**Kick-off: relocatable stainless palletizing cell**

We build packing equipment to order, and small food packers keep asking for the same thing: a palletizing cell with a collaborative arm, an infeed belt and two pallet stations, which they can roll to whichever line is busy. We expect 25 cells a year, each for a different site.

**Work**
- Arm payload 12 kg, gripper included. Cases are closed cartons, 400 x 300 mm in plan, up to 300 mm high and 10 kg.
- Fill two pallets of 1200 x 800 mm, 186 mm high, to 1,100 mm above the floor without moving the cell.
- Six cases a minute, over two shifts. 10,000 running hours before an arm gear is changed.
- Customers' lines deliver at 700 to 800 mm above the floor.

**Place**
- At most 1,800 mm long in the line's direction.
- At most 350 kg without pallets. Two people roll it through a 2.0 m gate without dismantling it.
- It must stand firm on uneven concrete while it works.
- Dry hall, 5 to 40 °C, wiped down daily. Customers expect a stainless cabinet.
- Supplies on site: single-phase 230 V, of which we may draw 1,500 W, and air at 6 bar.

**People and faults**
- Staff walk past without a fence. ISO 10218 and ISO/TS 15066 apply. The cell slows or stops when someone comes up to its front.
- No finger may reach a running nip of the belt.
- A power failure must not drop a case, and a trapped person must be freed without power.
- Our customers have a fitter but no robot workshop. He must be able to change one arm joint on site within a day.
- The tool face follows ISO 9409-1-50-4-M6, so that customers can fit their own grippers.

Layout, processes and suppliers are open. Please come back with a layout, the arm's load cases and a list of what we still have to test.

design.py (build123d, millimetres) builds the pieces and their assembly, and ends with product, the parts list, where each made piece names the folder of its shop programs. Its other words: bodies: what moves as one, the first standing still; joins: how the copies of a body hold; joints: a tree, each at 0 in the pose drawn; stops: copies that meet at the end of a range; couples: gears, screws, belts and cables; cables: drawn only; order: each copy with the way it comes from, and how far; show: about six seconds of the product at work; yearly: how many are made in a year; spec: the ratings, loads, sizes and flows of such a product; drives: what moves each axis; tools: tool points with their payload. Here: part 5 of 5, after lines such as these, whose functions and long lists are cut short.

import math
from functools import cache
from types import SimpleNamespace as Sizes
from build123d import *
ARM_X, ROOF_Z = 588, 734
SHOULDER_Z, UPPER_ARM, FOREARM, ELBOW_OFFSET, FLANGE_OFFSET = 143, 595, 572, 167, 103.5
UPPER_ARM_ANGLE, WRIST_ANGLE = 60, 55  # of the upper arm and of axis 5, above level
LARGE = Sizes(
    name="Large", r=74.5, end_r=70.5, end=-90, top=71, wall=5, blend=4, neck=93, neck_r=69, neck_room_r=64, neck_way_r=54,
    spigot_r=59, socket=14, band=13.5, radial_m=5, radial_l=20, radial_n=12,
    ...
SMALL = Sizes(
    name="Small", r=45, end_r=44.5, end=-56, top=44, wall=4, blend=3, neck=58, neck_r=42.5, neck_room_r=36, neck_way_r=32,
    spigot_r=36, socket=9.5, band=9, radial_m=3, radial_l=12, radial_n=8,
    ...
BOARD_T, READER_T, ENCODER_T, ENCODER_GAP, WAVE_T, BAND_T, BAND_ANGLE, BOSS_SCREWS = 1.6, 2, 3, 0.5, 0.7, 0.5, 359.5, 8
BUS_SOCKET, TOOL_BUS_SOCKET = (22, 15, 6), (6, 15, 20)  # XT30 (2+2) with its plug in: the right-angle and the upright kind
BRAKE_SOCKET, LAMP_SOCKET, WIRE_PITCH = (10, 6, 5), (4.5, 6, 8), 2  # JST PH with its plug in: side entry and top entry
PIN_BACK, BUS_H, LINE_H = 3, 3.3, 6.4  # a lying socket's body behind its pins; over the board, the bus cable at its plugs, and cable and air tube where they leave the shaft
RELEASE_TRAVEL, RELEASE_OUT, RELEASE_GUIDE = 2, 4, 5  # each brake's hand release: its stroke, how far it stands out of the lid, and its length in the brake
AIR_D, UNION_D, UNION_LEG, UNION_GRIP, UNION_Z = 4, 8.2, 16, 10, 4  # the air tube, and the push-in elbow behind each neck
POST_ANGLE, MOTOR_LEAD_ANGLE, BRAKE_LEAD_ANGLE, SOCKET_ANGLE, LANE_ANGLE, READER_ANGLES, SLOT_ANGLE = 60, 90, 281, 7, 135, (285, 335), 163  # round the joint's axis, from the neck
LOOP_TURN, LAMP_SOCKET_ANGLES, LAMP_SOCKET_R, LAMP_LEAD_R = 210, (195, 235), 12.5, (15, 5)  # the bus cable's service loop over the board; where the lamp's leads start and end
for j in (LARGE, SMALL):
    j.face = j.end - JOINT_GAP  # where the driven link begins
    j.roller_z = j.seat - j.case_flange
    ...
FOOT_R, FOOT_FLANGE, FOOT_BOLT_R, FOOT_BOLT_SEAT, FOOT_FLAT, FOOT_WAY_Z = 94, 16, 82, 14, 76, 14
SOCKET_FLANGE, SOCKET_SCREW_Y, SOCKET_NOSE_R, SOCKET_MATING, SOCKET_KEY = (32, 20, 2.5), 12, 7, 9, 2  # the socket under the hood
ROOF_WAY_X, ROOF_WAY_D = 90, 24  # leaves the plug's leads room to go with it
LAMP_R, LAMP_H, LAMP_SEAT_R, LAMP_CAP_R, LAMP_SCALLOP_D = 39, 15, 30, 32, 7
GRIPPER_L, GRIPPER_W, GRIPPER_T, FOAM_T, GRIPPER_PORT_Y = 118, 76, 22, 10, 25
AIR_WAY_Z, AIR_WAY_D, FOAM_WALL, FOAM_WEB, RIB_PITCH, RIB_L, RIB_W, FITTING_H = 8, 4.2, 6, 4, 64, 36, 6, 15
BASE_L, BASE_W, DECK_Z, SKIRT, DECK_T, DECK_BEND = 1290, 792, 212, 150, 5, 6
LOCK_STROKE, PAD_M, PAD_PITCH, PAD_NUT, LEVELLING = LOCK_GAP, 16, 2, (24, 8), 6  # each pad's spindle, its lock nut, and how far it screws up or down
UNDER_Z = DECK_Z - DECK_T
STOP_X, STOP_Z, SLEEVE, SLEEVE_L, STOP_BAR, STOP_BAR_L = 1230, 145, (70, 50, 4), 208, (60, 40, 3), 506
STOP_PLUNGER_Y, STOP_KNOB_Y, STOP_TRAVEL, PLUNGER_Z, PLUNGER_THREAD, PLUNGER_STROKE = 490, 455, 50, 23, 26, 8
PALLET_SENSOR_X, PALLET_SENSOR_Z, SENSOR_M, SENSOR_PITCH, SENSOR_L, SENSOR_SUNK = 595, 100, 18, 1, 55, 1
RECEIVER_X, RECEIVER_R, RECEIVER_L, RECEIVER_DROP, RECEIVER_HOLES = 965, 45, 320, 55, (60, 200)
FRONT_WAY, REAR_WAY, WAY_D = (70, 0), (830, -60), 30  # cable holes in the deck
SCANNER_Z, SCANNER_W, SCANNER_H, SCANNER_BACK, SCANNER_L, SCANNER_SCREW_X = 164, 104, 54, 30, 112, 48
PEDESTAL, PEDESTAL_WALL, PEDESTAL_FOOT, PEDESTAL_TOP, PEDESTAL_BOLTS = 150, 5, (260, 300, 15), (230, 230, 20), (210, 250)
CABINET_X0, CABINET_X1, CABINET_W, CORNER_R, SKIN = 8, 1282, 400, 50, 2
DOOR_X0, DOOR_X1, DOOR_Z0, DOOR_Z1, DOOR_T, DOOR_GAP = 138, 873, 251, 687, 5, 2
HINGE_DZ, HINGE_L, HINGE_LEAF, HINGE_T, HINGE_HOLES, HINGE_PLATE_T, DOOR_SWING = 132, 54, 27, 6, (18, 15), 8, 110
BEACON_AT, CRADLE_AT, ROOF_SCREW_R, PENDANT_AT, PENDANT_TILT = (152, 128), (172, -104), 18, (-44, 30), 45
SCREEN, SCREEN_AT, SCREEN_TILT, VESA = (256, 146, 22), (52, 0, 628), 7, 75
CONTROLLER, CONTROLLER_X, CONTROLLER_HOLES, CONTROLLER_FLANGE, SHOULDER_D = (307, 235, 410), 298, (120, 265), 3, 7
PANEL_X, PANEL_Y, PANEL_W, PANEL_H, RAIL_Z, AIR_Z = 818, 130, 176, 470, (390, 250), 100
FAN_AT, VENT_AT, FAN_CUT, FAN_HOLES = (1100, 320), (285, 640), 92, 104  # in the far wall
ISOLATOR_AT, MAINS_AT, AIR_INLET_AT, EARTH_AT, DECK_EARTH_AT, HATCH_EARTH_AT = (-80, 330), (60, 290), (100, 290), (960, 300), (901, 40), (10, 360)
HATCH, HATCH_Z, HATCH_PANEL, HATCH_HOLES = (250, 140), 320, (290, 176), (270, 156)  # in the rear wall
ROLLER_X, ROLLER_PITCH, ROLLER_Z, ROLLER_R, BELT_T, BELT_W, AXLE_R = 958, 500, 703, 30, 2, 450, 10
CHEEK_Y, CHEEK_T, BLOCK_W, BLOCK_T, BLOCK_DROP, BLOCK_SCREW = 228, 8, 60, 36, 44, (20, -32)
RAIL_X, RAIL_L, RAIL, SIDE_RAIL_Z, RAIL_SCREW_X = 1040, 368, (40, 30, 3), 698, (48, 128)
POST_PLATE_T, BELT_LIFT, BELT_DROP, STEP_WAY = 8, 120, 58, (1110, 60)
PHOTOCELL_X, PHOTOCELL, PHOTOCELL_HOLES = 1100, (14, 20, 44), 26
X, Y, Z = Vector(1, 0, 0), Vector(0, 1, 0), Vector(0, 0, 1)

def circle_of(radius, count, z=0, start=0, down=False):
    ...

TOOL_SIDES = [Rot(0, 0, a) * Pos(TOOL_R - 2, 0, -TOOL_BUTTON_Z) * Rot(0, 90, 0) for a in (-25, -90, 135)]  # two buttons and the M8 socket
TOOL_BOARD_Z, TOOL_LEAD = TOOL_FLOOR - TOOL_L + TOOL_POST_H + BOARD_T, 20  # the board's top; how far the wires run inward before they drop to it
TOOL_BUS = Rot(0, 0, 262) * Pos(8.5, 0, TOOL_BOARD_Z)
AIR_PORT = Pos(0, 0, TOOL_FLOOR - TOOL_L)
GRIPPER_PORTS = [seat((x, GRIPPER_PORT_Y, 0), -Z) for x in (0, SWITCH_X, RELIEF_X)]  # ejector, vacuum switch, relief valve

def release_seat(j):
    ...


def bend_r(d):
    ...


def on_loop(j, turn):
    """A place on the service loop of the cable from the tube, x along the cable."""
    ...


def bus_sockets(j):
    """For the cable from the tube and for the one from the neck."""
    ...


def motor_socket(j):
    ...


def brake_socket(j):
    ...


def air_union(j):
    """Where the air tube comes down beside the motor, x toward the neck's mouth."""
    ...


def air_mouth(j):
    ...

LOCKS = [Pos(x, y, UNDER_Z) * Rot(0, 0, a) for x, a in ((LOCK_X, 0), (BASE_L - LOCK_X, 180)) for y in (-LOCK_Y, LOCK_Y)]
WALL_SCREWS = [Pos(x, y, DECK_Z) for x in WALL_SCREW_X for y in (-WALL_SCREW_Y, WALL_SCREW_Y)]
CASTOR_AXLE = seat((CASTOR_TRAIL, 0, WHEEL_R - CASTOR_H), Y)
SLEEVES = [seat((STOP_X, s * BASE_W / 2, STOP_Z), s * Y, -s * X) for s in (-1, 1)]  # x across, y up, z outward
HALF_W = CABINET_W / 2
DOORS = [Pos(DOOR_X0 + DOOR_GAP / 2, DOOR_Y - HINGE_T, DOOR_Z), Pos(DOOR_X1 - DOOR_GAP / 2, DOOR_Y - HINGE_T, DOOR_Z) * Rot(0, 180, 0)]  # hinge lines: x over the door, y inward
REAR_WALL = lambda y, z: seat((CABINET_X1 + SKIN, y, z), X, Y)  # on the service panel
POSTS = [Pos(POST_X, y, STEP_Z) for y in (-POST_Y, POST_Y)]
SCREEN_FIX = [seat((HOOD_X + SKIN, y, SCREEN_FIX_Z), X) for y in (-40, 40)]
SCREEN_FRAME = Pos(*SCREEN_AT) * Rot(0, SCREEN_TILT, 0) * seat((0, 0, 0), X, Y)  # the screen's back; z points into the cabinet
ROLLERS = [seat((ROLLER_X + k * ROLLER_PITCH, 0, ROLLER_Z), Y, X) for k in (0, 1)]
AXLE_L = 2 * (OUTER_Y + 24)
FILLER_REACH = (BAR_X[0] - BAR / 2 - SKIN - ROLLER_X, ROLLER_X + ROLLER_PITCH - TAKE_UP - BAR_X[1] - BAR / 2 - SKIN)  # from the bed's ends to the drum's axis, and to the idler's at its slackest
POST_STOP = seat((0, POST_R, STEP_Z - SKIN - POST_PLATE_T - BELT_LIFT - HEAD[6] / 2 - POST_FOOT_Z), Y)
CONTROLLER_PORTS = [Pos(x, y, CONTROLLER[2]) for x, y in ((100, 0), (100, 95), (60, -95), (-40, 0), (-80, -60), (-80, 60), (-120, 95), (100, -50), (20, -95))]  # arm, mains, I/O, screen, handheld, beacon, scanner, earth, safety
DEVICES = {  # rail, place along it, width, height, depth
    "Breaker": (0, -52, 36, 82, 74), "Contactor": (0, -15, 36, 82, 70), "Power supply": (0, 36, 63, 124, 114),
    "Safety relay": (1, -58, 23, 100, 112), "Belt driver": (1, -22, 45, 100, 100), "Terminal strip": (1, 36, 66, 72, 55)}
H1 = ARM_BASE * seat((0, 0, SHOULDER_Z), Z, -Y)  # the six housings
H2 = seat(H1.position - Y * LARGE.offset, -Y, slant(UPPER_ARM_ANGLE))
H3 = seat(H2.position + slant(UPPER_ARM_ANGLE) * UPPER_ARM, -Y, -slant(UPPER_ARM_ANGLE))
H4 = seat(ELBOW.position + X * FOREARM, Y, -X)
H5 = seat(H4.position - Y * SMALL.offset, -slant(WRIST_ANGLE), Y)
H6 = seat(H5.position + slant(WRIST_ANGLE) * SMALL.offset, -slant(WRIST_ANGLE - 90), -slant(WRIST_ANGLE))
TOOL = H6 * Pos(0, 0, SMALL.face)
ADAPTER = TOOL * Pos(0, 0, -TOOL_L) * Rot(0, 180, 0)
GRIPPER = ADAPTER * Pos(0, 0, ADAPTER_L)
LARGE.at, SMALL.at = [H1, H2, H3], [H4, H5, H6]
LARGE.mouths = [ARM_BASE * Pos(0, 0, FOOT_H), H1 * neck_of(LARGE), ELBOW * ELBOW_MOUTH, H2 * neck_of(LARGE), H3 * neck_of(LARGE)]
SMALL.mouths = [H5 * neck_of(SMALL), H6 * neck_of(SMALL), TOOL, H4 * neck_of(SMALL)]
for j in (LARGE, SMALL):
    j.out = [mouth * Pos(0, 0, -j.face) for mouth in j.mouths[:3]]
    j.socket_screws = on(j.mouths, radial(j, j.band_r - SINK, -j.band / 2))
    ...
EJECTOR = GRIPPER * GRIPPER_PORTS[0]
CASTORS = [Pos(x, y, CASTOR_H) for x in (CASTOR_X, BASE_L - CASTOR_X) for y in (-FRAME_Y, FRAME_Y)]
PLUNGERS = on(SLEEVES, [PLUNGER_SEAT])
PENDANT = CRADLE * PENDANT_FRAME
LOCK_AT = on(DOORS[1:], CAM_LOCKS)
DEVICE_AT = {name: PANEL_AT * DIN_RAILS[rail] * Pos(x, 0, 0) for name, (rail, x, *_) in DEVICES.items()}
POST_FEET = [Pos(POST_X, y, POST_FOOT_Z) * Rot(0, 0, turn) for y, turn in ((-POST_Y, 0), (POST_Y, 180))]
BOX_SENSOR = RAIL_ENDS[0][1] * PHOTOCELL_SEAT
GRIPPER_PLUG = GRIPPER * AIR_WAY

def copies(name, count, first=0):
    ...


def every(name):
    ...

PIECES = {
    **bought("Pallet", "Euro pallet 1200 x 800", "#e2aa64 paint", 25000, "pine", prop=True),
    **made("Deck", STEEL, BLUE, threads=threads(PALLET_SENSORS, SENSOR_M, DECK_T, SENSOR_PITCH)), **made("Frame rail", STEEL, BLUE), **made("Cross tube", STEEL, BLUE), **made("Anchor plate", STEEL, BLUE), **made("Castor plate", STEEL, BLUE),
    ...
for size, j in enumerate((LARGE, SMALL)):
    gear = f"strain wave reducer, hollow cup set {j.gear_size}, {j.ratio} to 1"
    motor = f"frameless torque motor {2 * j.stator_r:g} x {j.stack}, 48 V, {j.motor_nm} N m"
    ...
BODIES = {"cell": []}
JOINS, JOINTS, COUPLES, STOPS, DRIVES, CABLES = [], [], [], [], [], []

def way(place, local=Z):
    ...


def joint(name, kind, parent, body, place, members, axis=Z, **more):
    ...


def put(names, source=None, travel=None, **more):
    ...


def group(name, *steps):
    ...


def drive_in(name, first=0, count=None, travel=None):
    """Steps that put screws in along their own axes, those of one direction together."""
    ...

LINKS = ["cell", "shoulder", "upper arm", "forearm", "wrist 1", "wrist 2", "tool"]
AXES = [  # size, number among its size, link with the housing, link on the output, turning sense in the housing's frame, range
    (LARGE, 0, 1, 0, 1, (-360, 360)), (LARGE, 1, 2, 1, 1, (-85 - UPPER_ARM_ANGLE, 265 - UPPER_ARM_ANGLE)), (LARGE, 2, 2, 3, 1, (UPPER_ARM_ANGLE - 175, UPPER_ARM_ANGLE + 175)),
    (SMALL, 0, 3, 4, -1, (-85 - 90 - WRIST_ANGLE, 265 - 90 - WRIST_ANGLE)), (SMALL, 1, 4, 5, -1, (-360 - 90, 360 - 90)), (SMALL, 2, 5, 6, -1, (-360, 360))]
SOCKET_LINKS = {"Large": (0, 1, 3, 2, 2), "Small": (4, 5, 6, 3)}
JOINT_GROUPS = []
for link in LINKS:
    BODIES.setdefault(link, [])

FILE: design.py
for n, (j, k, fixed, output, sense, span) in enumerate(AXES):
    one = lambda name, per=1, part=0: f"{j.name} {name}-{k * per + part + 1}"
    set_of = lambda name, per: copies(f"{j.name} {name}", per, k * per)
    name, frame = f"J{n + 1}", j.at[k]
    up, down = way(frame), way(frame, -Z)
    board, lid_name = one("driver board"), "Lamp lid-1" if n == 5 else one("lid")
    release, release_cap = "Lamp brake release-1" if n == 5 else one("brake release"), f"Release cap-{n + 1}"
    over_board = [*copies("Bus socket", 2, 2 * n), one("motor socket"), f"Brake socket-{n + 1}", *copies("Lamp socket", 2 * (n == 5))]
    below_board, union = copies("Encoder reader", 2, 2 * n), f"Air union-{n + 1}"
    soldered, steady = over_board + below_board, [one("tube bearing inner"), one("tube bearing outer")]
    BODIES[LINKS[fixed]] += [*map(one, ("housing", "lid seal", "retainer", "lip seal", "roller bearing outer", "gear case", "circular spline", "bearing plate", "stator", "motor case", "wave washer", "brake", "board grommet")),
                             board, lid_name, release_cap, union, *soldered, *set_of("ball bearing outer", 2), *set_of("board post", 3), *set_of("board screw", 3), *set_of("lid screw", 3),
                             *set_of("spline screw", j.spline_n), *set_of("case screw", j.case_n)]
    BODIES[LINKS[output]] += [*map(one, ("output flange", "cable bush", "roller bearing inner", "clamp disc", "flexspline", "cable tube", "V-ring", "tube bearing inner", "output encoder ring")), *set_of("flexspline screw", BOSS_SCREWS)]
    joint(name, "hinge", LINKS[n], LINKS[n + 1], frame, [], sense * Z, range=span)
    joint(f"{name} rotor", "hinge", LINKS[fixed], f"{name} rotor", frame, [*map(one, ("rotor shaft", "rotor", "wave generator", "brake hub", "encoder hub", "tube bearing outer", "motor encoder ring")), *set_of("ball bearing inner", 2)], sense * Z)
    joint(f"{name} brake release", "slide", LINKS[fixed], f"{name} brake release", frame * release_seat(j), [release], -Z, range=(0, RELEASE_TRAVEL), holds_by=[one("brake"), release])
    COUPLES.append({"follows": f"{name} rotor", "drive": name, "ratio": j.ratio if fixed > output else -j.ratio, "between": [one("wave generator"), one("flexspline")], "unit": True})
    # Rated is the gear's torque at 2000 rpm, peak its limit for speeding up. Through a gear that passes 75 %, the motors lift 351 and 31 N m without a rest.
    DRIVES.append({"joint": name, "by": [one("stator"), one("rotor")], "rated": j.rated, "peak": j.peak, "speed": j.speed, "brake": True})
    JOINS += [[release_cap, "Lamp cap-1" if n == 5 else lid_name, "press"], [one("lip seal"), one("retainer"), "press"], [one("stator"), one("motor case"), "glue"], [one("rotor"), one("rotor shaft"), "glue"], [one("cable bush"), one("output flange"), "glue"],
              *[[part, one("rotor shaft"), "press"] for part in set_of("ball bearing inner", 2)], [one("encoder hub"), one("rotor shaft"), "glue"],
              *[[one(part), one("cable tube"), "press"] for part in ("V-ring", "tube bearing inner")], [one("output encoder ring"), one("cable tube"), "glue"],
              [one("wave generator"), one("rotor shaft"), "glue"], [one("motor encoder ring"), one("encoder hub"), "glue"], *[[part, board, "solder"] for part in soldered]]
    JOINT_GROUPS.append([
        group(f"{name} retainer", put(one("retainer")), put(one("lip seal"), up, 15)),
        group(f"{name} rotor", put(one("rotor shaft")), put(one("rotor"), up, 95), put([one("ball bearing inner", 2), one("ball bearing outer", 2)], down, 30),
              put([one("ball bearing inner", 2, 1), one("ball bearing outer", 2, 1)], up, 45), put(one("bearing plate"), down, 35), put(one("wave generator"), down, 25)),
        group(f"{name} hub", put(one("encoder hub")), put(one("motor encoder ring"), up, 10), put(steady, up, 15)),
        group(f"{name} motor", put(one("motor case")), put(one("wave washer"), down, 75), put(one("stator"), down, 65)),
        group(f"{name} board", put(board), put(over_board, up, 15), put(below_board, down, 15), put(one("board grommet"), up, 10)),
        group(name, put(one("output flange")), put(one("cable bush"), down, 35), put(f"@{name} retainer", up, 30), put([one("roller bearing inner"), one("roller bearing outer")], up, 25), put(one("clamp disc"), up, 15),
              put(one("flexspline"), up, 15), put(one("cable tube"), up, 60), *drive_in(f"{j.name} flexspline screw", k * BOSS_SCREWS, BOSS_SCREWS),
              put(one("V-ring"), up, 125), put(one("gear case"), up, 165), put(one("circular spline"), up, 125), put(f"@{name} rotor", up, 125), put(f"@{name} motor", up, 105),
              *drive_in(f"{j.name} spline screw", k * j.spline_n, j.spline_n), put([one("brake"), one("brake hub"), *[release] * (n < 5)], up, 35), *[put(release, up, 10)] * (n == 5), put(set_of("board post", 3), up, 45),
              put(f"@{name} hub", up, 25), put(one("output encoder ring"), up, 15), put(f"@{name} board", up, 40), *drive_in(f"{j.name} board screw", 3 * k, 3),
              put(one("housing"), up, 195), *drive_in(f"{j.name} case screw", k * j.case_n, j.case_n), put(union, path=[way(frame, Vector(6, 8, 0)), way(frame, X * 60)]))])
for j in (LARGE, SMALL):
    for k, link in enumerate(SOCKET_LINKS[j.name]):
        BODIES[LINKS[link]] += [f"{j.name} band-{k + 1}", *copies(f"{j.name} socket screw", j.radial_n, k * j.radial_n)]
BODIES["upper arm"] += [*copies("Arm collar", 2), "Upper arm tube-1", *copies("Lap dowel", 2)]
BODIES["forearm"] += ["Elbow-1", "Forearm tube-1", "Wrist plug-1", *copies("Lap dowel", 2, 2)]
BODIES["wrist 2"] += ["Lamp ring-1", "Lamp cap-1", "Lamp button-1", "Button nut-1", "Status LED ring-1"]
BODIES["tool"] += ["Tool flange-1", "Tool board-1", "Tool bus socket-1", "Tool socket-1", "Tool dowel-1", "Gripper adapter-1", "Air fitting-1", "Port seal-1", "Gripper seal-1", "Gripper plate-1", "Gripper foam-1", "Ejector-1", "Vacuum switch-1", "Relief valve-1", "Air plug-1",
                   "Ejector seal-1", "Ejector head seal-1", *copies("Tool board post", 3), *copies("Flange button", 2), *every("Tool board screw"), *every("Adapter screw"), *every("Gripper screw")]
JOINS += [*[[collar, "Upper arm tube-1", "glue"] for collar in copies("Arm collar", 2)], ["Elbow-1", "Forearm tube-1", "glue"], ["Wrist plug-1", "Forearm tube-1", "glue"],
          *[[pin, part, "press"] for pin, part in zip(copies("Lap dowel", 4), (*copies("Arm collar", 2), "Elbow-1", "Wrist plug-1"))], ["Roof sleeve-1", "Pedestal top-1", "press"],
          ["Lamp ring-1", "Lamp lid-1", "glue"], ["Lamp cap-1", "Lamp ring-1", "glue"], ["Status LED ring-1", "Lamp cap-1", "glue"], ["Gripper foam-1", "Gripper plate-1", "glue"],
          ["Tool bus socket-1", "Tool board-1", "solder"], ["Tool dowel-1", "Tool flange-1", "press"], *[[pin, "Pedestal top-1", "press"] for pin in copies("Foot dowel", 2)]]

# ---------------------------------------------------------------- the cell's joints
for k, place in enumerate(CASTORS, 1):
    joint(f"castor {k} swivel", "hinge", "cell", f"castor {k}", place, [f"Castor fork-{k}"])
    joint(f"castor {k} wheel", "hinge", f"castor {k}", f"wheel {k}", place * CASTOR_AXLE, [f"Castor wheel-{k}"])
for k, place in enumerate(LOCKS, 1):
    joint(f"floor lock {k}", "slide", "cell", f"floor lock {k}", place, [f"Floor lock foot-{k}", f"Floor lock nut-{k}"], -Z, range=(0, LOCK_STROKE), holds_by=[f"Floor lock-{k}", f"Floor lock foot-{k}"])
    joint(f"floor pad {k}", "screw", f"floor lock {k}", f"floor pad {k}", place, [f"Floor lock pad-{k}"], pitch=PAD_PITCH, range=(-360 * LEVELLING / PAD_PITCH, 360 * LEVELLING / PAD_PITCH),
          holds_by=[f"Floor lock nut-{k}", f"Floor lock pad-{k}"])
for k, (sleeve, plunger) in enumerate(zip(SLEEVES, PLUNGERS), 1):
    joint(f"plunger {k}", "slide", "cell", f"plunger {k}", plunger, [f"Plunger knob-{k}"], range=(0, PLUNGER_STROKE), holds_by=[f"Index plunger-{k}", f"Plunger knob-{k}"])
    joint(f"pallet stop {k}", "slide", "cell", f"pallet stop {k}", sleeve, [f"Stop bar-{k}", f"Stop strip-{k}", f"Stop cap-{k}"], range=(0, STOP_TRAVEL), after={f"plunger {k}": PLUNGER_STROKE}, holds_by=[f"Stop knob-{k}", f"Stop bar-{k}"])
    STOPS += [{"joint": f"pallet stop {k}", "at": end, "between": [f"Stop bar-{k}", other]} for end, other in ((0, "Deck-1"), (STOP_TRAVEL, f"Bar stop screw-{k}"))]
    JOINS += [[f"Stop cap-{k}", f"Stop bar-{k}", "press"], [f"Stop strip-{k}", f"Stop bar-{k}", "weld"], *[[f"Outrigger-{k}", f"{name}-{k}", "weld"] for name in ("Frame rail", "Backing plate")],
              *[[f"{name} weld nut-{k}", f"Stop sleeve-{k}", "weld"] for name in ("Plunger", "Knob")]]
for k, (name, place) in enumerate(zip(("front door", "rear door"), DOORS)):
    joint(name, "hinge", "cell", name, place, [f"{name.capitalize()}-1", f"Handle-{k + 1}", *copies("Handle screw", 2, 2 * k), *copies("Hinge door leaf", 2, 2 * k),
                                               *copies("Hinge screw", 4, 8 + 4 * k), *copies("Hinge washer", 4, 4 * k), *copies("Hinge nut", 4, 4 * k)], -Z, range=(0, DOOR_SWING), holds_by="hand",
          after={"lock 1": 90, "lock 2": 90, **({} if k else {"rear door": DOOR_SWING})})
    STOPS += [{"joint": name, "at": 0, "between": [f"{name.capitalize()}-1", "Door stop-1"]}, {"joint": name, "at": DOOR_SWING, "between": [f"Hinge door leaf-{2 * k + 1}", f"Hinge wall leaf-{2 * k + 1}"]}]
BODIES["front door"].append("Door lap-1")
for k, place in enumerate(LOCK_AT, 1):
    BODIES["rear door"] += [f"Cam lock-{k}", f"Cam lock nut-{k}"]
    joint(f"lock {k}", "hinge", "rear door", f"lock {k}", place, [f"Lock barrel-{k}", f"Lock tongue-{k}", f"Tongue screw-{k}"], range=(0, 90), holds_by=[f"Cam lock-{k}", f"Lock barrel-{k}"])

joint("isolator", "hinge", "cell", "isolator knob", REAR_WALL(*ISOLATOR_AT), ["Isolator knob-1"], range=(0, 90), holds_by=["Isolator bezel-1", "Isolator knob-1"])
CONVEYOR = ["Cross plate-1", "Nip guard-1", "Box sensor-1", "Slider bed-1", "Drum filler-1", "Idler filler-1", "Near rail-1", "Far rail-1", "Near front block-1", "Far front block-1", "Drum motor axle-1", "Idler axle-1", "Belt-1", *copies("Post clamp", 2, 2), *copies("Clamp screw", 8, 8), *copies("Pinch screw", 2, 1),
            *[c for name in ("Post", "Gas spring", "Front cheek", "Rear cheek", "Front tongue", "Rear tongue", "Bed bar", "Rear block", "Idler bearing inner") for c in copies(name, 2)],
            *[c for name in ("Cheek screw", "Bar screw", "Rail screw", "Bed screw", "Filler screw", "Block screw", "Tension screw", "Photocell screw", "Guard screw", "Post stop screw") for c in every(name)]]
joint("belt height", "slide", "cell", "conveyor", POSTS[0], CONVEYOR, range=(-BELT_DROP, BELT_LIFT), holds_by=["Post clamp-1", "Post-1"])
STOPS += [{"joint": "belt height", "at": -BELT_DROP, "between": ["Post-1", "Deck-1"]}, {"joint": "belt height", "at": BELT_LIFT, "between": ["Post stop screw-1", "Post plate-1"]}]
joint("belt", "hinge", "conveyor", "drum", ROLLERS[0], ["Drum motor shell-1"], -Z)
joint("idler", "hinge", "conveyor", "idler", ROLLERS[1], ["Idler-1", *copies("Idler bearing outer", 2)], -Z)
COUPLES.append({"follows": "idler", "drive": "belt", "between": ["Idler-1", "Drum motor shell-1"], "belt": "Belt-1"})
DRIVES.append({"joint": "belt", "by": ["Drum motor axle-1", "Drum motor shell-1"], "rated": 4, "peak": 8, "speed": 540, "brake": False})
HATCH_NUTS, SCREEN_NUTS = copies("Weld nut", 4), copies("Weld nut", len(SCREEN_FIX), 4)
FRAME_PARTS = [*copies("Frame rail", 2), *copies("Cross tube", 4), "Anchor plate-1", *copies("Outrigger", 2), *copies("Backing plate", 2), *copies("Stop sleeve", 2)]
JOINS += [*[[part, "Deck-1", "weld"] for part in FRAME_PARTS],  # MAG fillets, stitched to the deck
          *[[tube, rail, "weld"] for tube in copies("Cross tube", 4) for rail in copies("Frame rail", 2)], *[["Anchor plate-1", tube, "weld"] for tube in copies("Cross tube", 2, 1)],
          *[[f"Castor plate-{k + 1}", f"Frame rail-{k % 2 + 1}", "weld"] for k in range(4)], ["Pedestal tube-1", "Pedestal foot-1", "weld"], ["Pedestal tube-1", "Pedestal top-1", "weld"],
          *[[part, "Cabinet shell-1", "weld"] for part in ("Far wall-1", "Roof-1", "Bulkhead-1", "Post plate-1", *copies("Door stop", 2), *copies("Hinge plate", 4))],  # TIG, ground flush outside
          *[[name, "Cabinet shell-1", "weld"] for name in HATCH_NUTS],
          ["Roof-1", "Far wall-1", "weld"], ["Bulkhead-1", "Roof-1", "weld"], ["Post plate-1", "Roof-1", "weld"], ["Post plate-1", "Far wall-1", "weld"], *[[name, "Screen bracket-1", "weld"] for name in SCREEN_NUTS],
          ["Window top-1", "Window-1", "glue"], ["Door lap-1", "Front door-1", "glue"], ["Handheld-1", "Cradle-1", "rests"],
          *[[f"{name}-1", f"DIN rail-{size[0] + 1}", "snap"] for name, size in DEVICES.items()], *[[f"Post clamp-{k + 2}", f"Post-{k}", "clamp"] for k in (1, 2)],
          *[[ring_name, "Idler axle-1", "press"] for ring_name in copies("Idler bearing inner", 2)], *[[ring_name, "Idler-1", "press"] for ring_name in copies("Idler bearing outer", 2)]]


# ---------------------------------------------------------------- order of assembly
def mount(name, j, k, source):
    """A link or joint comes into socket k, and is screwed and covered there."""
    return [put(name, source, 60), *drive_in(f"{j.name} socket screw", k * j.radial_n, j.radial_n), put(f"{j.name} band-{k + 1}", in_place="opened")]


def close(n, lid_name):
    """The last lid carries the lamp, and comes off with it."""
    j, k = AXES[n][:2]
    up, down = way(j.at[k]), way(j.at[k], -Z)
    lamp = [group("lamp", put("Lamp cap-1"), put("Lamp button-1", up, 20), put("Button nut-1", down, 15), put("Status LED ring-1", down, 15)), put("Lamp ring-1", up, 15), put("@lamp", up, 20)]
    return [group(f"J{n + 1} lid", put(lid_name), put(f"{j.name} lid seal-{k + 1}", down, 10), *lamp * (n == 5)), put(f"@J{n + 1} lid", up, 40), *drive_in(f"{j.name} lid screw", 3 * k, 3, 40), put(f"Release cap-{n + 1}", up, 10)]


def hang(name, k, *fittings):
    """A door gets its handle and hinges, and is screwed to the cabinet."""
    return [group(name, put(f"{name}-1"), put(f"Handle-{k + 1}", -Y, 20), *drive_in("Handle screw", 2 * k, 2), *[put([f"Hinge wall leaf-{n}", f"Hinge door leaf-{n}"], -Y, 20) for n in (2 * k + 1, 2 * k + 2)],
                  *drive_in("Hinge screw", 8 + 4 * k, 4), *[put(copies(part, 4, 4 * k), Y, 15) for part in ("Hinge washer", "Hinge nut")], *fittings), put(f"@{name}", -Y, 40), *drive_in("Hinge screw", 4 * k, 4)]


def from_below(inward):
    """The way to a wall of the cabinet while it is open underneath."""
    return [(0, 40 * inward, 0), (0, 0, -540)]


def by_doors(*first):
    """The way in through the open door frame; the first moves lead from the piece's place to that height."""
    return [*first, (0, -2 * CABINET_W, 0)]


def by_hatch(place, *first):
    """The way in through the rear opening, along the doors."""
    x, y, z = sum(map(Vector, first), place.position)
    return [*first, *[(ARM_X + PEDESTAL - x, 0, 0)] * (x < ARM_X + PEDESTAL), (0, -HATCH[0] / 3 - y, HATCH_Z - z), (CABINET_X1 + 50 - max(x, ARM_X + PEDESTAL), 0, 0)]


def earth_stud(k, **way_in):
    return [*drive_in("Earth screw", k, 1), *[put(f"{name}-{k + 1}", **way_in) for name in ("Earth lug", "Earth washer", "Earth nut")]]


SIDES = ((1, -Y), (2, Y))
# Coating follows the welds. Each joint gets its own air tube and bus cable on the bench, the cable with its contacts bare, which are then clicked into the plug.
# As a joint or link comes onto a neck, its tube is pushed into the union there and its plug is handed up to the board; the slack is drawn back before the lids go on. None of this is a step here
ORDER = [
    put("Deck-1"), put(copies("Frame rail", 2), -Z, 160), put(copies("Cross tube", 4), -Z, 160), put("Anchor plate-1", -Z, 160), put(copies("Outrigger", 2), -Z, 160), put(copies("Backing plate", 2), -Z, 160),
    put(copies("Castor plate", 4), -Z, 120), *[put(f"Stop sleeve-{k}", side, 30) for k, side in SIDES], put(copies("Plunger weld nut", 2), Z, 15), put(copies("Knob weld nut", 2), X, 15),
    *[put([f"Castor top-{k}", f"Castor fork-{k}", f"Castor wheel-{k}"], -Z, 110) for k in range(1, 5)], *drive_in("Castor screw"),
    *[put([f"Floor lock-{k}", f"Floor lock foot-{k}", f"Floor lock nut-{k}", f"Floor lock pad-{k}"], -Z, 170) for k in range(1, 5)], *drive_in("Floor lock screw"), put("Air receiver-1", -Z, 170), *drive_in("Receiver screw"),
    *[group(f"stop bar {k}", put(f"Stop bar-{k}"), put(f"Stop strip-{k}", -X, 10)) for k, _ in SIDES],
    *[step for k, side in SIDES for step in (put(f"Pallet sensor-{k}", side, 60), put(f"Sensor nut-{k}", -side, 55), put(f"@stop bar {k}", side, SLEEVE_L + 10), put(f"Stop cap-{k}", side, 20),
                                             put(f"Plunger lock nut-{k}", Z, 10), put([f"Index plunger-{k}", f"Plunger knob-{k}"], Z, 40), put(f"Stop knob-{k}", X, 15))], *drive_in("Bar stop screw"),
    put(copies("Deck grommet", 2), Z, 15), put("Skirt grommet-1", -X, 15), put("Scanner bracket-1", -X, 20), *drive_in("Deck screw", 4, 2), put(["Scanner-1", "Scanner head-1", "Scanner display-1"], -X, 50), *drive_in("Scanner screw"),
    group("pedestal", put("Pedestal tube-1"), put("Pedestal foot-1", -Z, 20), put("Pedestal top-1", Z, 20)), put("@pedestal", Z, 30), *drive_in("Pedestal bolt"),
    put(copies("Shoulder screw", 2), Z, 10),
    group("electrics", put("Electrical plate-1"), put(copies("DIN rail", 2), -Y, 20), put("Air unit-1", -Y, 20), *drive_in("Panel screw", 0, 6),
          *[put(f"{name}-1", -Y, 20) for name in DEVICES]),
    put("@electrics", Z, 540), *drive_in("Deck screw", 2, 2), *earth_stud(1, source=Z, travel=15),
    group("screen", put("Screen bracket-1"), put(SCREEN_NUTS, -X, 10), put("Screen-1", way(SCREEN_FRAME, -Z), 20), *drive_in("Panel screw", 6, 4)),
    group("window", put("Window-1"), put("Window top-1", Z, 20)),
    group("cabinet", put("Cabinet shell-1"), put([*copies("Door stop", 2), *copies("Hinge plate", 4)], Y, 420), put("Far wall-1", Y, 50), put(HATCH_NUTS, -X, 10),
          put("Post plate-1", Z, 330), put("Bulkhead-1", Z, 320), put("Roof-1", Z, 330),
          put("Cabinet grommet-2", -X, 10), put("@screen", -X, 100), *drive_in("Screen bracket screw"), put("@window", -X, 100), *drive_in("Window screw"),
          put(["Beacon-1", "Beacon lens-1"], Z, 20), *drive_in("Cabinet screw", 8, 2), put("Cradle-1", Z, 20), put(copies("Cradle screw", 2), -Z, 15),
          put(["Fan-1", "Air filter-1"], path=from_below(-1)), *drive_in("Cabinet screw", 0, 8), *earth_stud(0, path=from_below(-1)), put("Cabinet grommet-1", Z, 10),
          put(copies("Post clamp", 2), Z, 20), *drive_in("Clamp screw", 0, 8)),
    put("@cabinet", Z, 540), *[put(name, path=by_doors((0, 0, 60)) if place.position.X < DOOR_X1 else by_hatch(place, (0, 0, 20))) for name, place in zip(every("Wall screw"), WALL_SCREWS)],
    put("Controller-1", path=by_doors((0, -18, 0), (0, 0, 45))), put(copies("Deck screw", 2), path=by_doors((0, 0, 60))),
    *hang("Front door", 0, put("Door lap-1", Y, 10)), *hang("Rear door", 1, *[put([f"Cam lock-{n}", f"Lock barrel-{n}"], -Y, 20) for n in (1, 2)], put(copies("Cam lock nut", 2), Y, 15)),
    *[put(f"{name}-{k}", path=by_hatch(place, (0, 30, 0))) for name in ("Lock tongue", "Tongue screw") for k, place in enumerate(LOCK_AT, 1)],
    put(["Handheld-1", "Stop collar-1", "Emergency stop-1", *copies("Handheld key", 6)], path=[tuple(Vector(way(PENDANT, axis)) * far) for axis, far in ((X, 8), (Z, 40))]),
    group("idler", put("Idler-1"), put("Idler axle-1", Y, AXLE_L), *[put([f"Idler bearing inner-{k}", f"Idler bearing outer-{k}"], side, 60) for k, side in SIDES]),
    group("near rail", put("Near rail-1"), put("Front tongue-1", -X, 160), put("Rear tongue-1", X, 160)),
    group("far side", put("Far rail-1"), put("Front tongue-2", -X, 160), put("Rear tongue-2", X, 160), put(["Front cheek-2", "Rear cheek-2"], -Y, 20), *drive_in("Rail screw", 4, 4),
          put("Box sensor-1", Z, 15), *drive_in("Photocell screw")),
    group("conveyor", put("Cross plate-1"), put("Nip guard-1", Z, 15), *drive_in("Guard screw"), put(copies("Post clamp", 2, 2), -Z, 20), *drive_in("Clamp screw", 8, 8),
          *[put([f"Gas spring-{k}", f"Gas spring rod-{k}"], -Z, 90) for k, _ in SIDES], put(copies("Post", 2), -Z, 450), *drive_in("Pinch screw", 1, 2), put("Front cheek-1", -Y, 20), *drive_in("Cheek screw", 0, 3),
          put("Bed bar-1", Z, 50), *drive_in("Bar screw", 0, 1), put("Slider bed-1", Z, 60), put("Bed bar-2", -Z, 30), *drive_in("Bed screw"),
          put("Drum filler-1", -X, 15), put("Idler filler-1", X, 15), *drive_in("Filler screw", travel=FILLER_REACH[0]),
          put("Rear cheek-1", -Y, 20), *drive_in("Bar screw", 1, 1), put("@near rail", -Y, 20), *drive_in("Rail screw", 0, 4),
          put(["Near front block-1", "Rear block-1"], -Y, 30), *drive_in("Block screw", 0, 4), put(["Drum motor axle-1", "Drum motor shell-1"], Y, 50), put("@idler", Y, 50),
          put("Belt-1", Y, AXLE_L), put("@far side", Y, 50), *drive_in("Cheek screw", 3, 3), *drive_in("Bar screw", 2, 2),
          put(["Far front block-1", "Rear block-2"], Y, 30), *drive_in("Block screw", 4, 4), *drive_in("Tension screw")),
    put("@conveyor", Z, 240), put("Clamp lever-1", -Y, 35), *drive_in("Pinch screw", 0, 1),
    *[put(f"Post stop screw-{k}", path=by_hatch(foot * POST_STOP, tuple(side * -15))) for (k, side), foot in zip(SIDES, POST_FEET)],
    group("service panel", put("Service panel-1"), put("Isolator-1", -X, 20), put(["Isolator bezel-1", "Isolator knob-1"], X, 25), put(["Mains gland-1", "Air inlet-1"], X, 15),
          put(["Gland nut-1", "Inlet nut-1"], -X, 15), *earth_stud(2, source=-X, travel=15)), put("@service panel", X, 70), *drive_in("Service panel screw"),
    put("Roof sleeve-1", Z, 30), put(copies("Foot dowel", 2), Z, 20), put("Arm foot-1", Z, 20), *drive_in("Foot bolt"),
    *[step for groups in JOINT_GROUPS for step in groups],
    group("upper arm", put("Upper arm tube-1"), put("Arm collar-1", way(H2, -X), 35), put("Arm collar-2", way(H2, X), 35), put(copies("Lap dowel", 2), Y, 30)),
    group("forearm", put("Elbow-1"), put("Forearm tube-1", X, 30), put("Wrist plug-1", X, 30), put(copies("Lap dowel", 2, 2), Y, 30)),
    group("tool board", put("Tool board-1"), put("Tool bus socket-1", way(TOOL), 10)),
    group("flange", put("Tool flange-1"), put(["Air fitting-1", *copies("Tool board post", 3)], way(TOOL), 40), put("@tool board", way(TOOL), 40), *drive_in("Tool board screw"),
          *[put(name, way(TOOL * side), 15) for name, side in zip((*copies("Flange button", 2), "Tool socket-1"), TOOL_SIDES)], put("Tool dowel-1", way(ADAPTER), 15)),
    group("arm", put("@J1"), *mount("@J2", LARGE, 1, way(H2)), *mount("@upper arm", LARGE, 3, way(H2, X)), *mount("@J3", LARGE, 4, way(H2, X)), *mount("@forearm", LARGE, 2, way(H3, -Z)),
          *mount("@J4", SMALL, 3, X), *mount("@J5", SMALL, 0, way(H4, -Z)), *mount("@J6", SMALL, 1, way(H5, -Z)), *mount("@flange", SMALL, 2, way(ADAPTER))),
    *mount("@arm", LARGE, 0, Z), put("Arm socket-1", -X, 20), *drive_in("Arm socket screw"), put("Arm plug-1", -X, SOCKET_MATING + 1), *drive_in("Plug screw"),
    *[step for n, name in enumerate((*copies("Large lid", 3), *copies("Small lid", 2), "Lamp lid-1")) for step in close(n, name)],
    group("ejector", put("Ejector-1"), put(["Ejector head seal-1", "Ejector seal-1"], way(GRIPPER), 25)),
    group("adapter", put("Gripper adapter-1"), put("Port seal-1", way(ADAPTER, -Z), 10)), put("@adapter", way(ADAPTER), 30), *drive_in("Adapter screw"),
    group("gripper", put("Gripper plate-1"), put("@ejector", way(GRIPPER, -Z), 25), put(["Gripper seal-1", "Vacuum switch-1", "Relief valve-1"], way(GRIPPER, -Z), 20), put("Air plug-1", way(GRIPPER_PLUG), 10)),
    put("@gripper", way(GRIPPER), 20), *drive_in("Gripper screw"), put("Gripper foam-1", way(GRIPPER), 10),
    put("Pallet-1", -Y, 520), put("Pallet-2", Y, 520),
]


# ---------------------------------------------------------------- cables, all
# 230 V 10 A: mains > gland > isolator > residual current breaker > controller and power supply. Earth goes to the studs of service panel and far wall, on to the terminal strip,
#     and from there to the deck's stud, the power supply and the controller, whose arm cable takes it to the arm's socket.
# 48 V and CAN: controller > arm plug > the six driver boards in a chain > tool board. The controller limits the bus to its fuse's 25 A by slowing a move; the shoulder takes 20 A at most.
#     Every driver board, plug and core of the chain (2.5 mm2 as far as the elbow, then 2 mm2 ETFE) bears those 25 A. Each board drives its motor and, at 24 V, its brake,
#     and carries the two encoder readers. The sixth feeds the status light and its button; the tool board feeds the flange buttons and the vacuum switch.
# 24 V 10 A: power supply > fused terminal strip > fan, air valve, pressure switch, pallet sensors, box sensor and safety relay, and through the contactor > belt driver > drum motor.
#     The controller feeds scanner, screen, beacon and handheld; at the terminal strip it reads the sensors, and works the air valve and, by a run and a speed lead, the belt driver.
#     Of the strip's 36 ways, nine take these signals, and eighteen the 24 V, 0 V and earth branches.
# Protective stop: the scanner's outputs go to the controller's inputs for reduced speed and protective stop. The belt stops; the arm ramps down under servo, and stands watched with drives and encoders alive.
# Emergency stop: the handheld's two channels and its reset key go to the controller's safety inputs. The controller starts the same ramp; half a second later the two contactors in it cut the 48 V bus,
#     and the brakes close on an arm at rest. A safety cable of its own, past the terminal strip, takes the controller's two stop outputs and the reset to the safety relay, and brings back its state;
#     the relay drops the belt's contactor at once, and watches its mirror contact. When the mains fail, the drives ramp down on their own braking energy.
#     Without power, a joint is freed by the hand release under the cap in its lid; the links beyond the shoulder or elbow are propped first.
# Air 6 bar: inlet > pressure switch > non-return valve > receiver and filter regulator > bistable valve > arm plug > a length of tube through each hollow shaft, with a union behind each neck >
#     rotary fitting and port in the tool flange > adapter > ejector, which has 3.5 bar left at its 80 l/min. Under 55 kPa at the vacuum switch a box is not lifted, or is set down.
#     The valve stays open at any stop and without power; only its second coil lets a box go. When the air fails, the pressure switch has the box set down while the receiver feeds the ejector.
# In the arm the bus is loose cores in a braided sleeve, laid in the middle of each joint's range; they and the air tube twist over the whole way from one board's grommet to the next plug.
# A cable with several cores is drawn as one strand, and without the spare length for twisting in the joints, raising the belt, and taking off handheld and service panel
BLACK_LEAD, GREY_LEAD, RED_LEAD, EARTH_LEAD, SAFETY_LEAD, AIR_TUBE = "black rubber", "grey rubber", "red rubber", "#7ab028 rubber", "yellow rubber", "#3c8cdc rubber"


def cable(d, finish, *stretches):
    """Straight runs from corner to corner, with bends of a little over three diameters. A stretch is a body and its corners."""
    bodies, corners = zip(*[(body, Vector(spot)) for body, spots in stretches for spot in spots])
    runs = [(b - a).normalized() for a, b in zip(corners, corners[1:])]
    through = [(bodies[0], corners[0], runs[0])]
    for body, corner, before, after in zip(bodies[1:], corners[1:], runs, runs[1:]):
        leg = bend_r(d) * math.tan(math.radians(before.get_angle(after)) / 2)
        through += [(body, corner - before * leg, before), (body, corner + after * leg, after)] if leg > 0.1 else [(body, corner, after)]
    through.append((bodies[-1], corners[-1], runs[-1]))
    CABLES.append({"d": d, "finish": finish, "through": [[body, tuple(spot), tuple(run)] for body, spot, run in through]})


def spots(frame, *points):
    return [(frame * Pos(*point)).position for point in points]


def terminal(name, side, x, y, reach):
    """A terminal on a device's top (1) or bottom (-1), and the corner before it, at the height reach."""
    centre = DEVICE_AT[name].position
    return [(centre.X + x, y, reach), (centre.X + x, y, centre.Z + side * DEVICES[name][3] / 2)]


def port(k, reach):
    x, y, z = spots(Pos(CONTROLLER_X, 0, DECK_Z) * CONTROLLER_PORTS[k], (0, 0, 12))[0]
    return [(x, y, z), (x, y, reach)]


def cell_cable(d, finish, *corners):
    cable(d, finish, ("cell", corners))


ISOLATOR_X, PLUG_X, STRIP = CABINET_X1 - 56, ARM_X - ROOF_WAY_X + SOCKET_MATING / 2, "Terminal strip"
cell_cable(8.5, BLACK_LEAD, (BASE_L + 130, MAINS_AT[0], 4.3), (BASE_L + 65, MAINS_AT[0], 4.3), (BASE_L + 65, *MAINS_AT), (1150, *MAINS_AT), (1150, -70, 320), (ISOLATOR_X, -70, 320))
cell_cable(7, BLACK_LEAD, (ISOLATOR_X, -92, 342), (1100, -92, 342), (1060, -10, 260), (708, -10, 260), (708, 112, 300), (708, 112, 695), *terminal("Breaker", 1, -9, 112, 695))
cell_cable(3.5, EARTH_LEAD, (ISOLATOR_X, -68, 346), (1160, -68, 346), (1160, 110, 346), (930, 110, 346), (905, 160, 300), (905, 195.5, 300), (EARTH_AT[0] - 24, 195.5, 300))
cell_cable(3.5, EARTH_LEAD, (EARTH_AT[0] - 18, HALF_W - SKIN - 1, EARTH_AT[1]), (EARTH_AT[0] - 18, 120, EARTH_AT[1]), (EARTH_AT[0] - 18, 120, 405), *terminal(STRIP, -1, 29, 120, 405))
cell_cable(3.5, EARTH_LEAD, (DECK_EARTH_AT[0] - 18, DECK_EARTH_AT[1], DECK_Z + 1), (DECK_EARTH_AT[0] - 18, DECK_EARTH_AT[1], 398), *terminal(STRIP, -1, 29, 100, 398))
cell_cable(3.5, EARTH_LEAD, (ISOLATOR_X + 20, -55, 345), (ISOLATOR_X + 20, HATCH_EARTH_AT[0] - 18, HATCH_EARTH_AT[1]), (CABINET_X1 - 1, HATCH_EARTH_AT[0] - 18, HATCH_EARTH_AT[1]))
cell_cable(3.5, EARTH_LEAD, terminal(STRIP, 1, 27, 104, 0)[1], terminal("Power supply", -1, 27, 104, 0)[1])
cell_cable(3.5, EARTH_LEAD, *terminal(STRIP, 1, 5, 104, 510)[::-1], (859, -84, 510), (676, -84, 510), (676, -84, 655), (430, -84, 655), *port(7, 655)[::-1])
cell_cable(7, BLACK_LEAD, *port(1, 680), (690, 88, 680), (690, 88, 536), *terminal("Breaker", -1, -9, 88, 536))
cell_cable(5, BLACK_LEAD, *terminal("Breaker", -1, 9, 90, 521)[::-1], *terminal("Power supply", -1, -14, 90, 521))
cell_cable(4, GREY_LEAD, terminal("Power supply", -1, 16, 110, 0)[1], terminal(STRIP, 1, 16, 110, 0)[1])
cell_cable(4, GREY_LEAD, *terminal(STRIP, 1, -20, 112, 528)[::-1], *terminal("Contactor", -1, 4, 112, 528))
cell_cable(4, GREY_LEAD, *terminal("Contactor", 1, 0, 95, 668)[::-1], terminal("Contactor", 1, 0, 45, 668)[0], terminal("Contactor", 1, 0, 45, 540)[0], *terminal("Belt driver", 1, 7, 75, 540))
cell_cable(4, GREY_LEAD, *terminal(STRIP, 1, -28, 101, 532)[::-1], *terminal("Belt driver", 1, -12, 101, 532))
cell_cable(4, GREY_LEAD, *terminal(STRIP, -1, -27, 120, 398)[::-1], *terminal("Safety relay", -1, 5, 120, 398))
cell_cable(4, GREY_LEAD, *terminal("Safety relay", 1, -5, 121, 546)[::-1], *terminal("Contactor", -1, -9, 121, 546))
cell_cable(6, GREY_LEAD, *port(2, 670), (690, -95, 670), (690, -95, 385), (690, 30, 385), (836, 30, 385), *terminal(STRIP, -1, -18, 104, 385))
cell_cable(6, SAFETY_LEAD, *port(8, 690), (720, -95, 690), (720, -95, 545), (720, 65, 545), *terminal("Safety relay", 1, 3, 65, 545))
cell_cable(6, BLACK_LEAD, (-SCANNER_BACK, 0, SCANNER_Z), (*FRONT_WAY, SCANNER_Z), (*FRONT_WAY, 250), (FRONT_WAY[0], 165, 250), (178, 165, 250), (178, 165, 670), *port(6, 670)[::-1])
for s in (-1, 1):
    x, y = REAR_WAY[0] - 3 + 3 * s, REAR_WAY[1] + 7 * s
    cell_cable(4, BLACK_LEAD, (PALLET_SENSOR_X, s * (BASE_W / 2 - SENSOR_SUNK - SENSOR_L), PALLET_SENSOR_Z), (PALLET_SENSOR_X, y, PALLET_SENSOR_Z), (x, y, PALLET_SENSOR_Z), (x, y, 372), *terminal(STRIP, -1, 4 * s, 104, 372))
cell_cable(4, BLACK_LEAD, (FAN_AT[0] - 40, HALF_W - SKIN - 38, FAN_AT[1] + 42), (FAN_AT[0] - 40, 104, FAN_AT[1] + 42), *terminal(STRIP, -1, 24, 104, 392))
cell_cable(4, BLACK_LEAD, (800, 118, DECK_Z + AIR_Z + 15), (800, 118, 380), *terminal(STRIP, -1, -10, 118, 380))
cell_cable(6, BLACK_LEAD, *spots(SCREEN_FRAME, (0, -10, 0), (0, -10, 12)), (114, 0, SCREEN_AT[2] - 12), (114, 0, 675), *port(3, 675)[::-1])
cell_cable(5, BLACK_LEAD, (*CRADLE_AT, ROOF_Z + 40), (*CRADLE_AT, 690), *port(4, 690)[::-1])
cell_cable(4, BLACK_LEAD, (*BEACON_AT, ROOF_Z), (*BEACON_AT, 690), *port(5, 690)[::-1])
cell_cable(9, BLACK_LEAD, *port(0, 668), (PLUG_X, -3.2, 668), (PLUG_X, -3.2, ROOF_Z))
cell_cable(8, AIR_TUBE, (CABINET_X1 + SKIN - 10, *AIR_INLET_AT), (1000, *AIR_INLET_AT), (930, PANEL_Y - 25, DECK_Z + AIR_Z), (PANEL_X + 50, PANEL_Y - 25, DECK_Z + AIR_Z))
cell_cable(6, AIR_TUBE, (RECEIVER_X - RECEIVER_R - 15, REAR_WAY[1], UNDER_Z - RECEIVER_DROP), (REAR_WAY[0] + 7, REAR_WAY[1], UNDER_Z - RECEIVER_DROP),
           (REAR_WAY[0] + 7, REAR_WAY[1], DECK_Z + AIR_Z), (REAR_WAY[0] + 7, PANEL_Y - 47, DECK_Z + AIR_Z))
cell_cable(6, AIR_TUBE, (PANEL_X - 50, 100, DECK_Z + AIR_Z), (680, 100, DECK_Z + AIR_Z), (680, 100, 645), (PLUG_X, 100, 645), (PLUG_X, 4.6, 645), (PLUG_X, 4.6, ROOF_Z))
cable(6, BLACK_LEAD, ("conveyor", [(ROLLER_X, CHEEK_Y - 12, ROLLER_Z), (ROLLER_X, 296, ROLLER_Z), (ROLLER_X, 296, 590)]),
      ("cell", [(1110, 280, 450), (STEP_WAY[0], STEP_WAY[1] - 2.4, 500), (STEP_WAY[0], STEP_WAY[1] - 2.4, 392), (930, 70, 392), *terminal("Belt driver", -1, 9, 70, 392)]))
cable(4, BLACK_LEAD, ("conveyor", [*spots(BOX_SENSOR, (0, PHOTOCELL[1] / 2, 12)), (PHOTOCELL_X, 290, SIDE_RAIL_Z + RAIL[1] / 2 + 12), (PHOTOCELL_X, 290, 600)]),
      ("cell", [(1060, 240, 450), (STEP_WAY[0] - 2, STEP_WAY[1] + 3, 470), (STEP_WAY[0] - 2, STEP_WAY[1] + 3, 408), (930, 90, 408), *terminal(STRIP, -1, 14, 112, 408)]))


def out_of_shaft(n, air):
    """The bus cable's or the air tube's corners in joint n: at the output's end of the cable tube, and over the board."""
    j, k, fixed, output = AXES[n][:4]
    lane = j.at[k] * Rot(0, 0, LANE_ANGLE) * Pos(*j.lanes[air])
    return [(LINKS[output], spots(lane, (0, 0, j.roller_z))), (LINKS[fixed], spots(lane, (0, 0, j.board_top + LINE_H)))]


def bus_over(n):
    """From the output's side through the shaft, and round the service loop to its plug."""
    j, k, fixed, _ = AXES[n][:4]
    step = LOOP_TURN / 3
    loop = [spots(j.at[k] * on_loop(j, i * step), (j.loop_r * math.tan(math.radians(step / 2)), 0, high))[0] for i, high in enumerate((LINE_H, LINE_H, BUS_H))]
    return [*out_of_shaft(n, False), (LINKS[fixed], loop + spots(j.at[k] * bus_sockets(j)[0], (BUS_SOCKET[0] - PIN_BACK, 0, BUS_H)))]


def bus_under(n):
    """From the other plug over the board's flat, down beside the motor and out of the neck."""
    j, k, fixed, _ = AXES[n][:4]
    plug = spots(j.at[k] * bus_sockets(j)[1], (BUS_SOCKET[0] - PIN_BACK, 0, BUS_H))
    riser = spots(j.at[k] * Rot(0, 0, SOCKET_ANGLE) * Pos(j.socket_r, j.aside), (0, 0, j.board_top + BUS_H), (0, 0, 0.33 * j.board_z))
    return [(LINKS[fixed], plug + riser + spots(j.at[k], (air_mouth(j).X, 5, 2)))]


def air_over(n):
    """From the output's side through the shaft, across the board and down into the union."""
    j, k, fixed, _ = AXES[n][:4]
    return [*out_of_shaft(n, True), (LINKS[fixed], spots(j.at[k] * air_union(j), (0, 0, j.board_top + LINE_H - UNION_Z), (0, 0, UNION_LEG - UNION_GRIP)))]


def air_under(n):
    """From the union out of the neck."""
    j, k, fixed, _ = AXES[n][:4]
    return [(LINKS[fixed], spots(j.at[k] * air_union(j), (UNION_LEG - UNION_GRIP, 0, 0)) + spots(j.at[k], air_mouth(j)))]


def back(stretches):
    return [(body, corners[::-1]) for body, corners in stretches[::-1]]


def from_foot(air):
    x, y, _ = spots(H1 * Rot(0, 0, LANE_ANGLE), (*LARGE.lanes[air], 0))[0]
    z = ROOF_Z + FOOT_WAY_Z + (-4 if air else 2.5)
    return "cell", [(ARM_X - FOOT_FLAT + 14, 0, z), (x, y, z)]


def round_elbow(air):
    return "forearm", spots(H3 * Rot(0, 0, LANE_ANGLE), (*LARGE.lanes[air], -ELBOW_OFFSET + 8 * air))


BUS_END = ("tool", spots(TOOL * TOOL_BUS, (0, 0, TOOL_BUS_SOCKET[2] + 4.5), (0, 0, TOOL_BUS_SOCKET[2])))
AIR_END = ("tool", spots(TOOL * AIR_PORT, (0, 0, FITTING_H + 6), (0, 0, 2)))
for air, over, under, end, thick, thin, colour in ((False, bus_over, bus_under, BUS_END, LARGE.bus_d, SMALL.bus_d, BLACK_LEAD), (True, air_over, air_under, AIR_END, AIR_D, AIR_D, AIR_TUBE)):
    cable(thick, colour, from_foot(air), *over(0))
    cable(thick, colour, *under(0), *over(1))
    cable(thick, colour, *under(1), *back(under(2)))
    cable(thin, colour, *back(over(2)), round_elbow(air), *back(under(3)))
    for n in (3, 4):
        cable(thin, colour, *back(over(n)), *back(under(n + 1)))
    cable(thin, colour, *back(over(5)), end)
for j, k, fixed, *_ in AXES:  # three phases to each motor and two wires to each brake: they leave the brake's side, well clear of the rotor, and come up round the board's rim
    d, plug, (long, _, high) = round(0.36 * j.lead_d, 1), j.at[k] * motor_socket(j), j.motor_socket
    for side, core in zip((0, 1, -1), circle_of(0.62 * d, 3)):
        lead, level = j.at[k] * Rot(0, 0, MOTOR_LEAD_ANGLE) * Pos(0, core.position.Y), j.brake_z + bend_r(d) + d * abs(side)
        r, rim = j.post_r + core.position.X, math.sqrt((j.board_r + bend_r(d)) ** 2 - (j.motor_at[0] + side * j.phase_pitch) ** 2) + j.motor_at[1]
        rim = max(rim, long - PIN_BACK + bend_r(d) + 0.5)
        cable(d, RED_LEAD, (LINKS[fixed], spots(lead, (r, 0, j.stack_z + j.stack + j.turns), (r, 0, level), (j.brake_r + 2 * d, 0, level))
                            + spots(plug * Pos(0, side * j.phase_pitch), (rim, 0, level - j.board_top), (rim, 0, high / 2), (long - PIN_BACK, 0, high / 2))))
    for y in (-WIRE_PITCH / 2, WIRE_PITCH / 2):
        lead, low, over = j.at[k] * Rot(0, 0, BRAKE_LEAD_ANGLE) * Pos(0, y), j.brake_z + j.brake_h - 3, j.board_top + BRAKE_SOCKET[2] / 2
        cable(1.2, RED_LEAD, (LINKS[fixed], spots(lead, (j.brake_r, 0, low), (j.board_r + 2, 0, low), (j.board_r + 2, 0, over)) + spots(j.at[k] * brake_socket(j), (BRAKE_SOCKET[0] - PIN_BACK, y, BRAKE_SOCKET[2] / 2))))
LAMP_Z, LAMP_PLUG_Z = SMALL.top + SMALL.lid_h + LAMP_H, SMALL.board_top + LAMP_SOCKET[2]

for angle, r, end in zip(LAMP_SOCKET_ANGLES, LAMP_LEAD_R, (LAMP_Z - 3, LAMP_Z - 8)):  # status light and its button
    for y, colour in ((-WIRE_PITCH / 2, RED_LEAD), (WIRE_PITCH / 2, BLACK_LEAD)):
        cable(1.2, colour, ("wrist 2", spots(H6 * Rot(0, 0, angle) * Pos(0, y), (LAMP_SOCKET_R, 0, LAMP_PLUG_Z), (LAMP_SOCKET_R, 0, LAMP_PLUG_Z + 2.5), (r, 0, end - 2.5), (r, 0, end))))
for side, count in zip(TOOL_SIDES, (2, 2, 3)):  # flange buttons and tool socket
    for k, colour in enumerate((RED_LEAD, BLACK_LEAD, GREY_LEAD)[:count]):
        start, corner = spots(side * Pos(0, (k - (count - 1) / 2) * WIRE_PITCH, 0), (0, 0, -12), (0, 0, -TOOL_LEAD))
        cable(1.2, colour, ("tool", spots(TOOL, start, corner, (corner.X, corner.Y, TOOL_BOARD_Z))))
cable(4, BLACK_LEAD, ("tool", spots(TOOL * TOOL_SIDES[2], (0, 0, 3), (0, 0, 19), (30, 0, 19)) + spots(GRIPPER * GRIPPER_PORTS[1], (0, 0, 24), (0, 0, 12))))


def pose(j1, j2, j3, j5=0, j6=0):
    """The fourth axis keeps the gripper pointing down."""
    return {"J1": j1, "J2": j2, "J3": j3, "J4": -WRIST_ANGLE - j2 - j3, "J5": j5, "J6": j6}


product = {
    "name": "Stainless collaborative palletizing cell",
    "yearly": 25,
    "pieces": PIECES,
    "bodies": BODIES,
    "joins": JOINS,
    "joints": JOINTS,
    "stops": STOPS,
    "couples": COUPLES,
    "drives": DRIVES,
    "tools": [{"on": "Gripper plate-1", "at": tuple(spots(GRIPPER, (0, 0, GRIPPER_T + FOAM_T))[0]), "payload_kg": 12}],
    "cables": CABLES,
    "order": ORDER,
    "show": [
        {"move": {**{f"floor lock {k}": LOCK_STROKE for k in range(1, 5)}, "belt": 540, **pose(11, 24, -46, 15)}, "seconds": 1.5},
        {"move": pose(11, 20, -59), "seconds": 0.7},
        {"move": pose(11, 22, -42), "seconds": 0.6},
        {"move": pose(-80, -15, -30, 0, 90), "seconds": 1.4},
        {"move": pose(-80, -40, -27, 0, 90), "seconds": 0.8},
        {"move": pose(-30, 5, -30, -20, 0), "seconds": 1.2}],
    "spec": {
        "grams": 290000,
        "volts": 230, "watts": 1500,
        "flows": [{"of": "air", "bar": 6, "in": tuple(spots(TOOL * AIR_PORT, (0, 0, 1))[0]), "out": tuple(spots(EJECTOR, (0, 0, 12))[0]), "bore": 2.5}],
        "mates": [["Tool flange-1", "PCD 50"], ["Screen bracket-1", "VESA 75"]]},
}
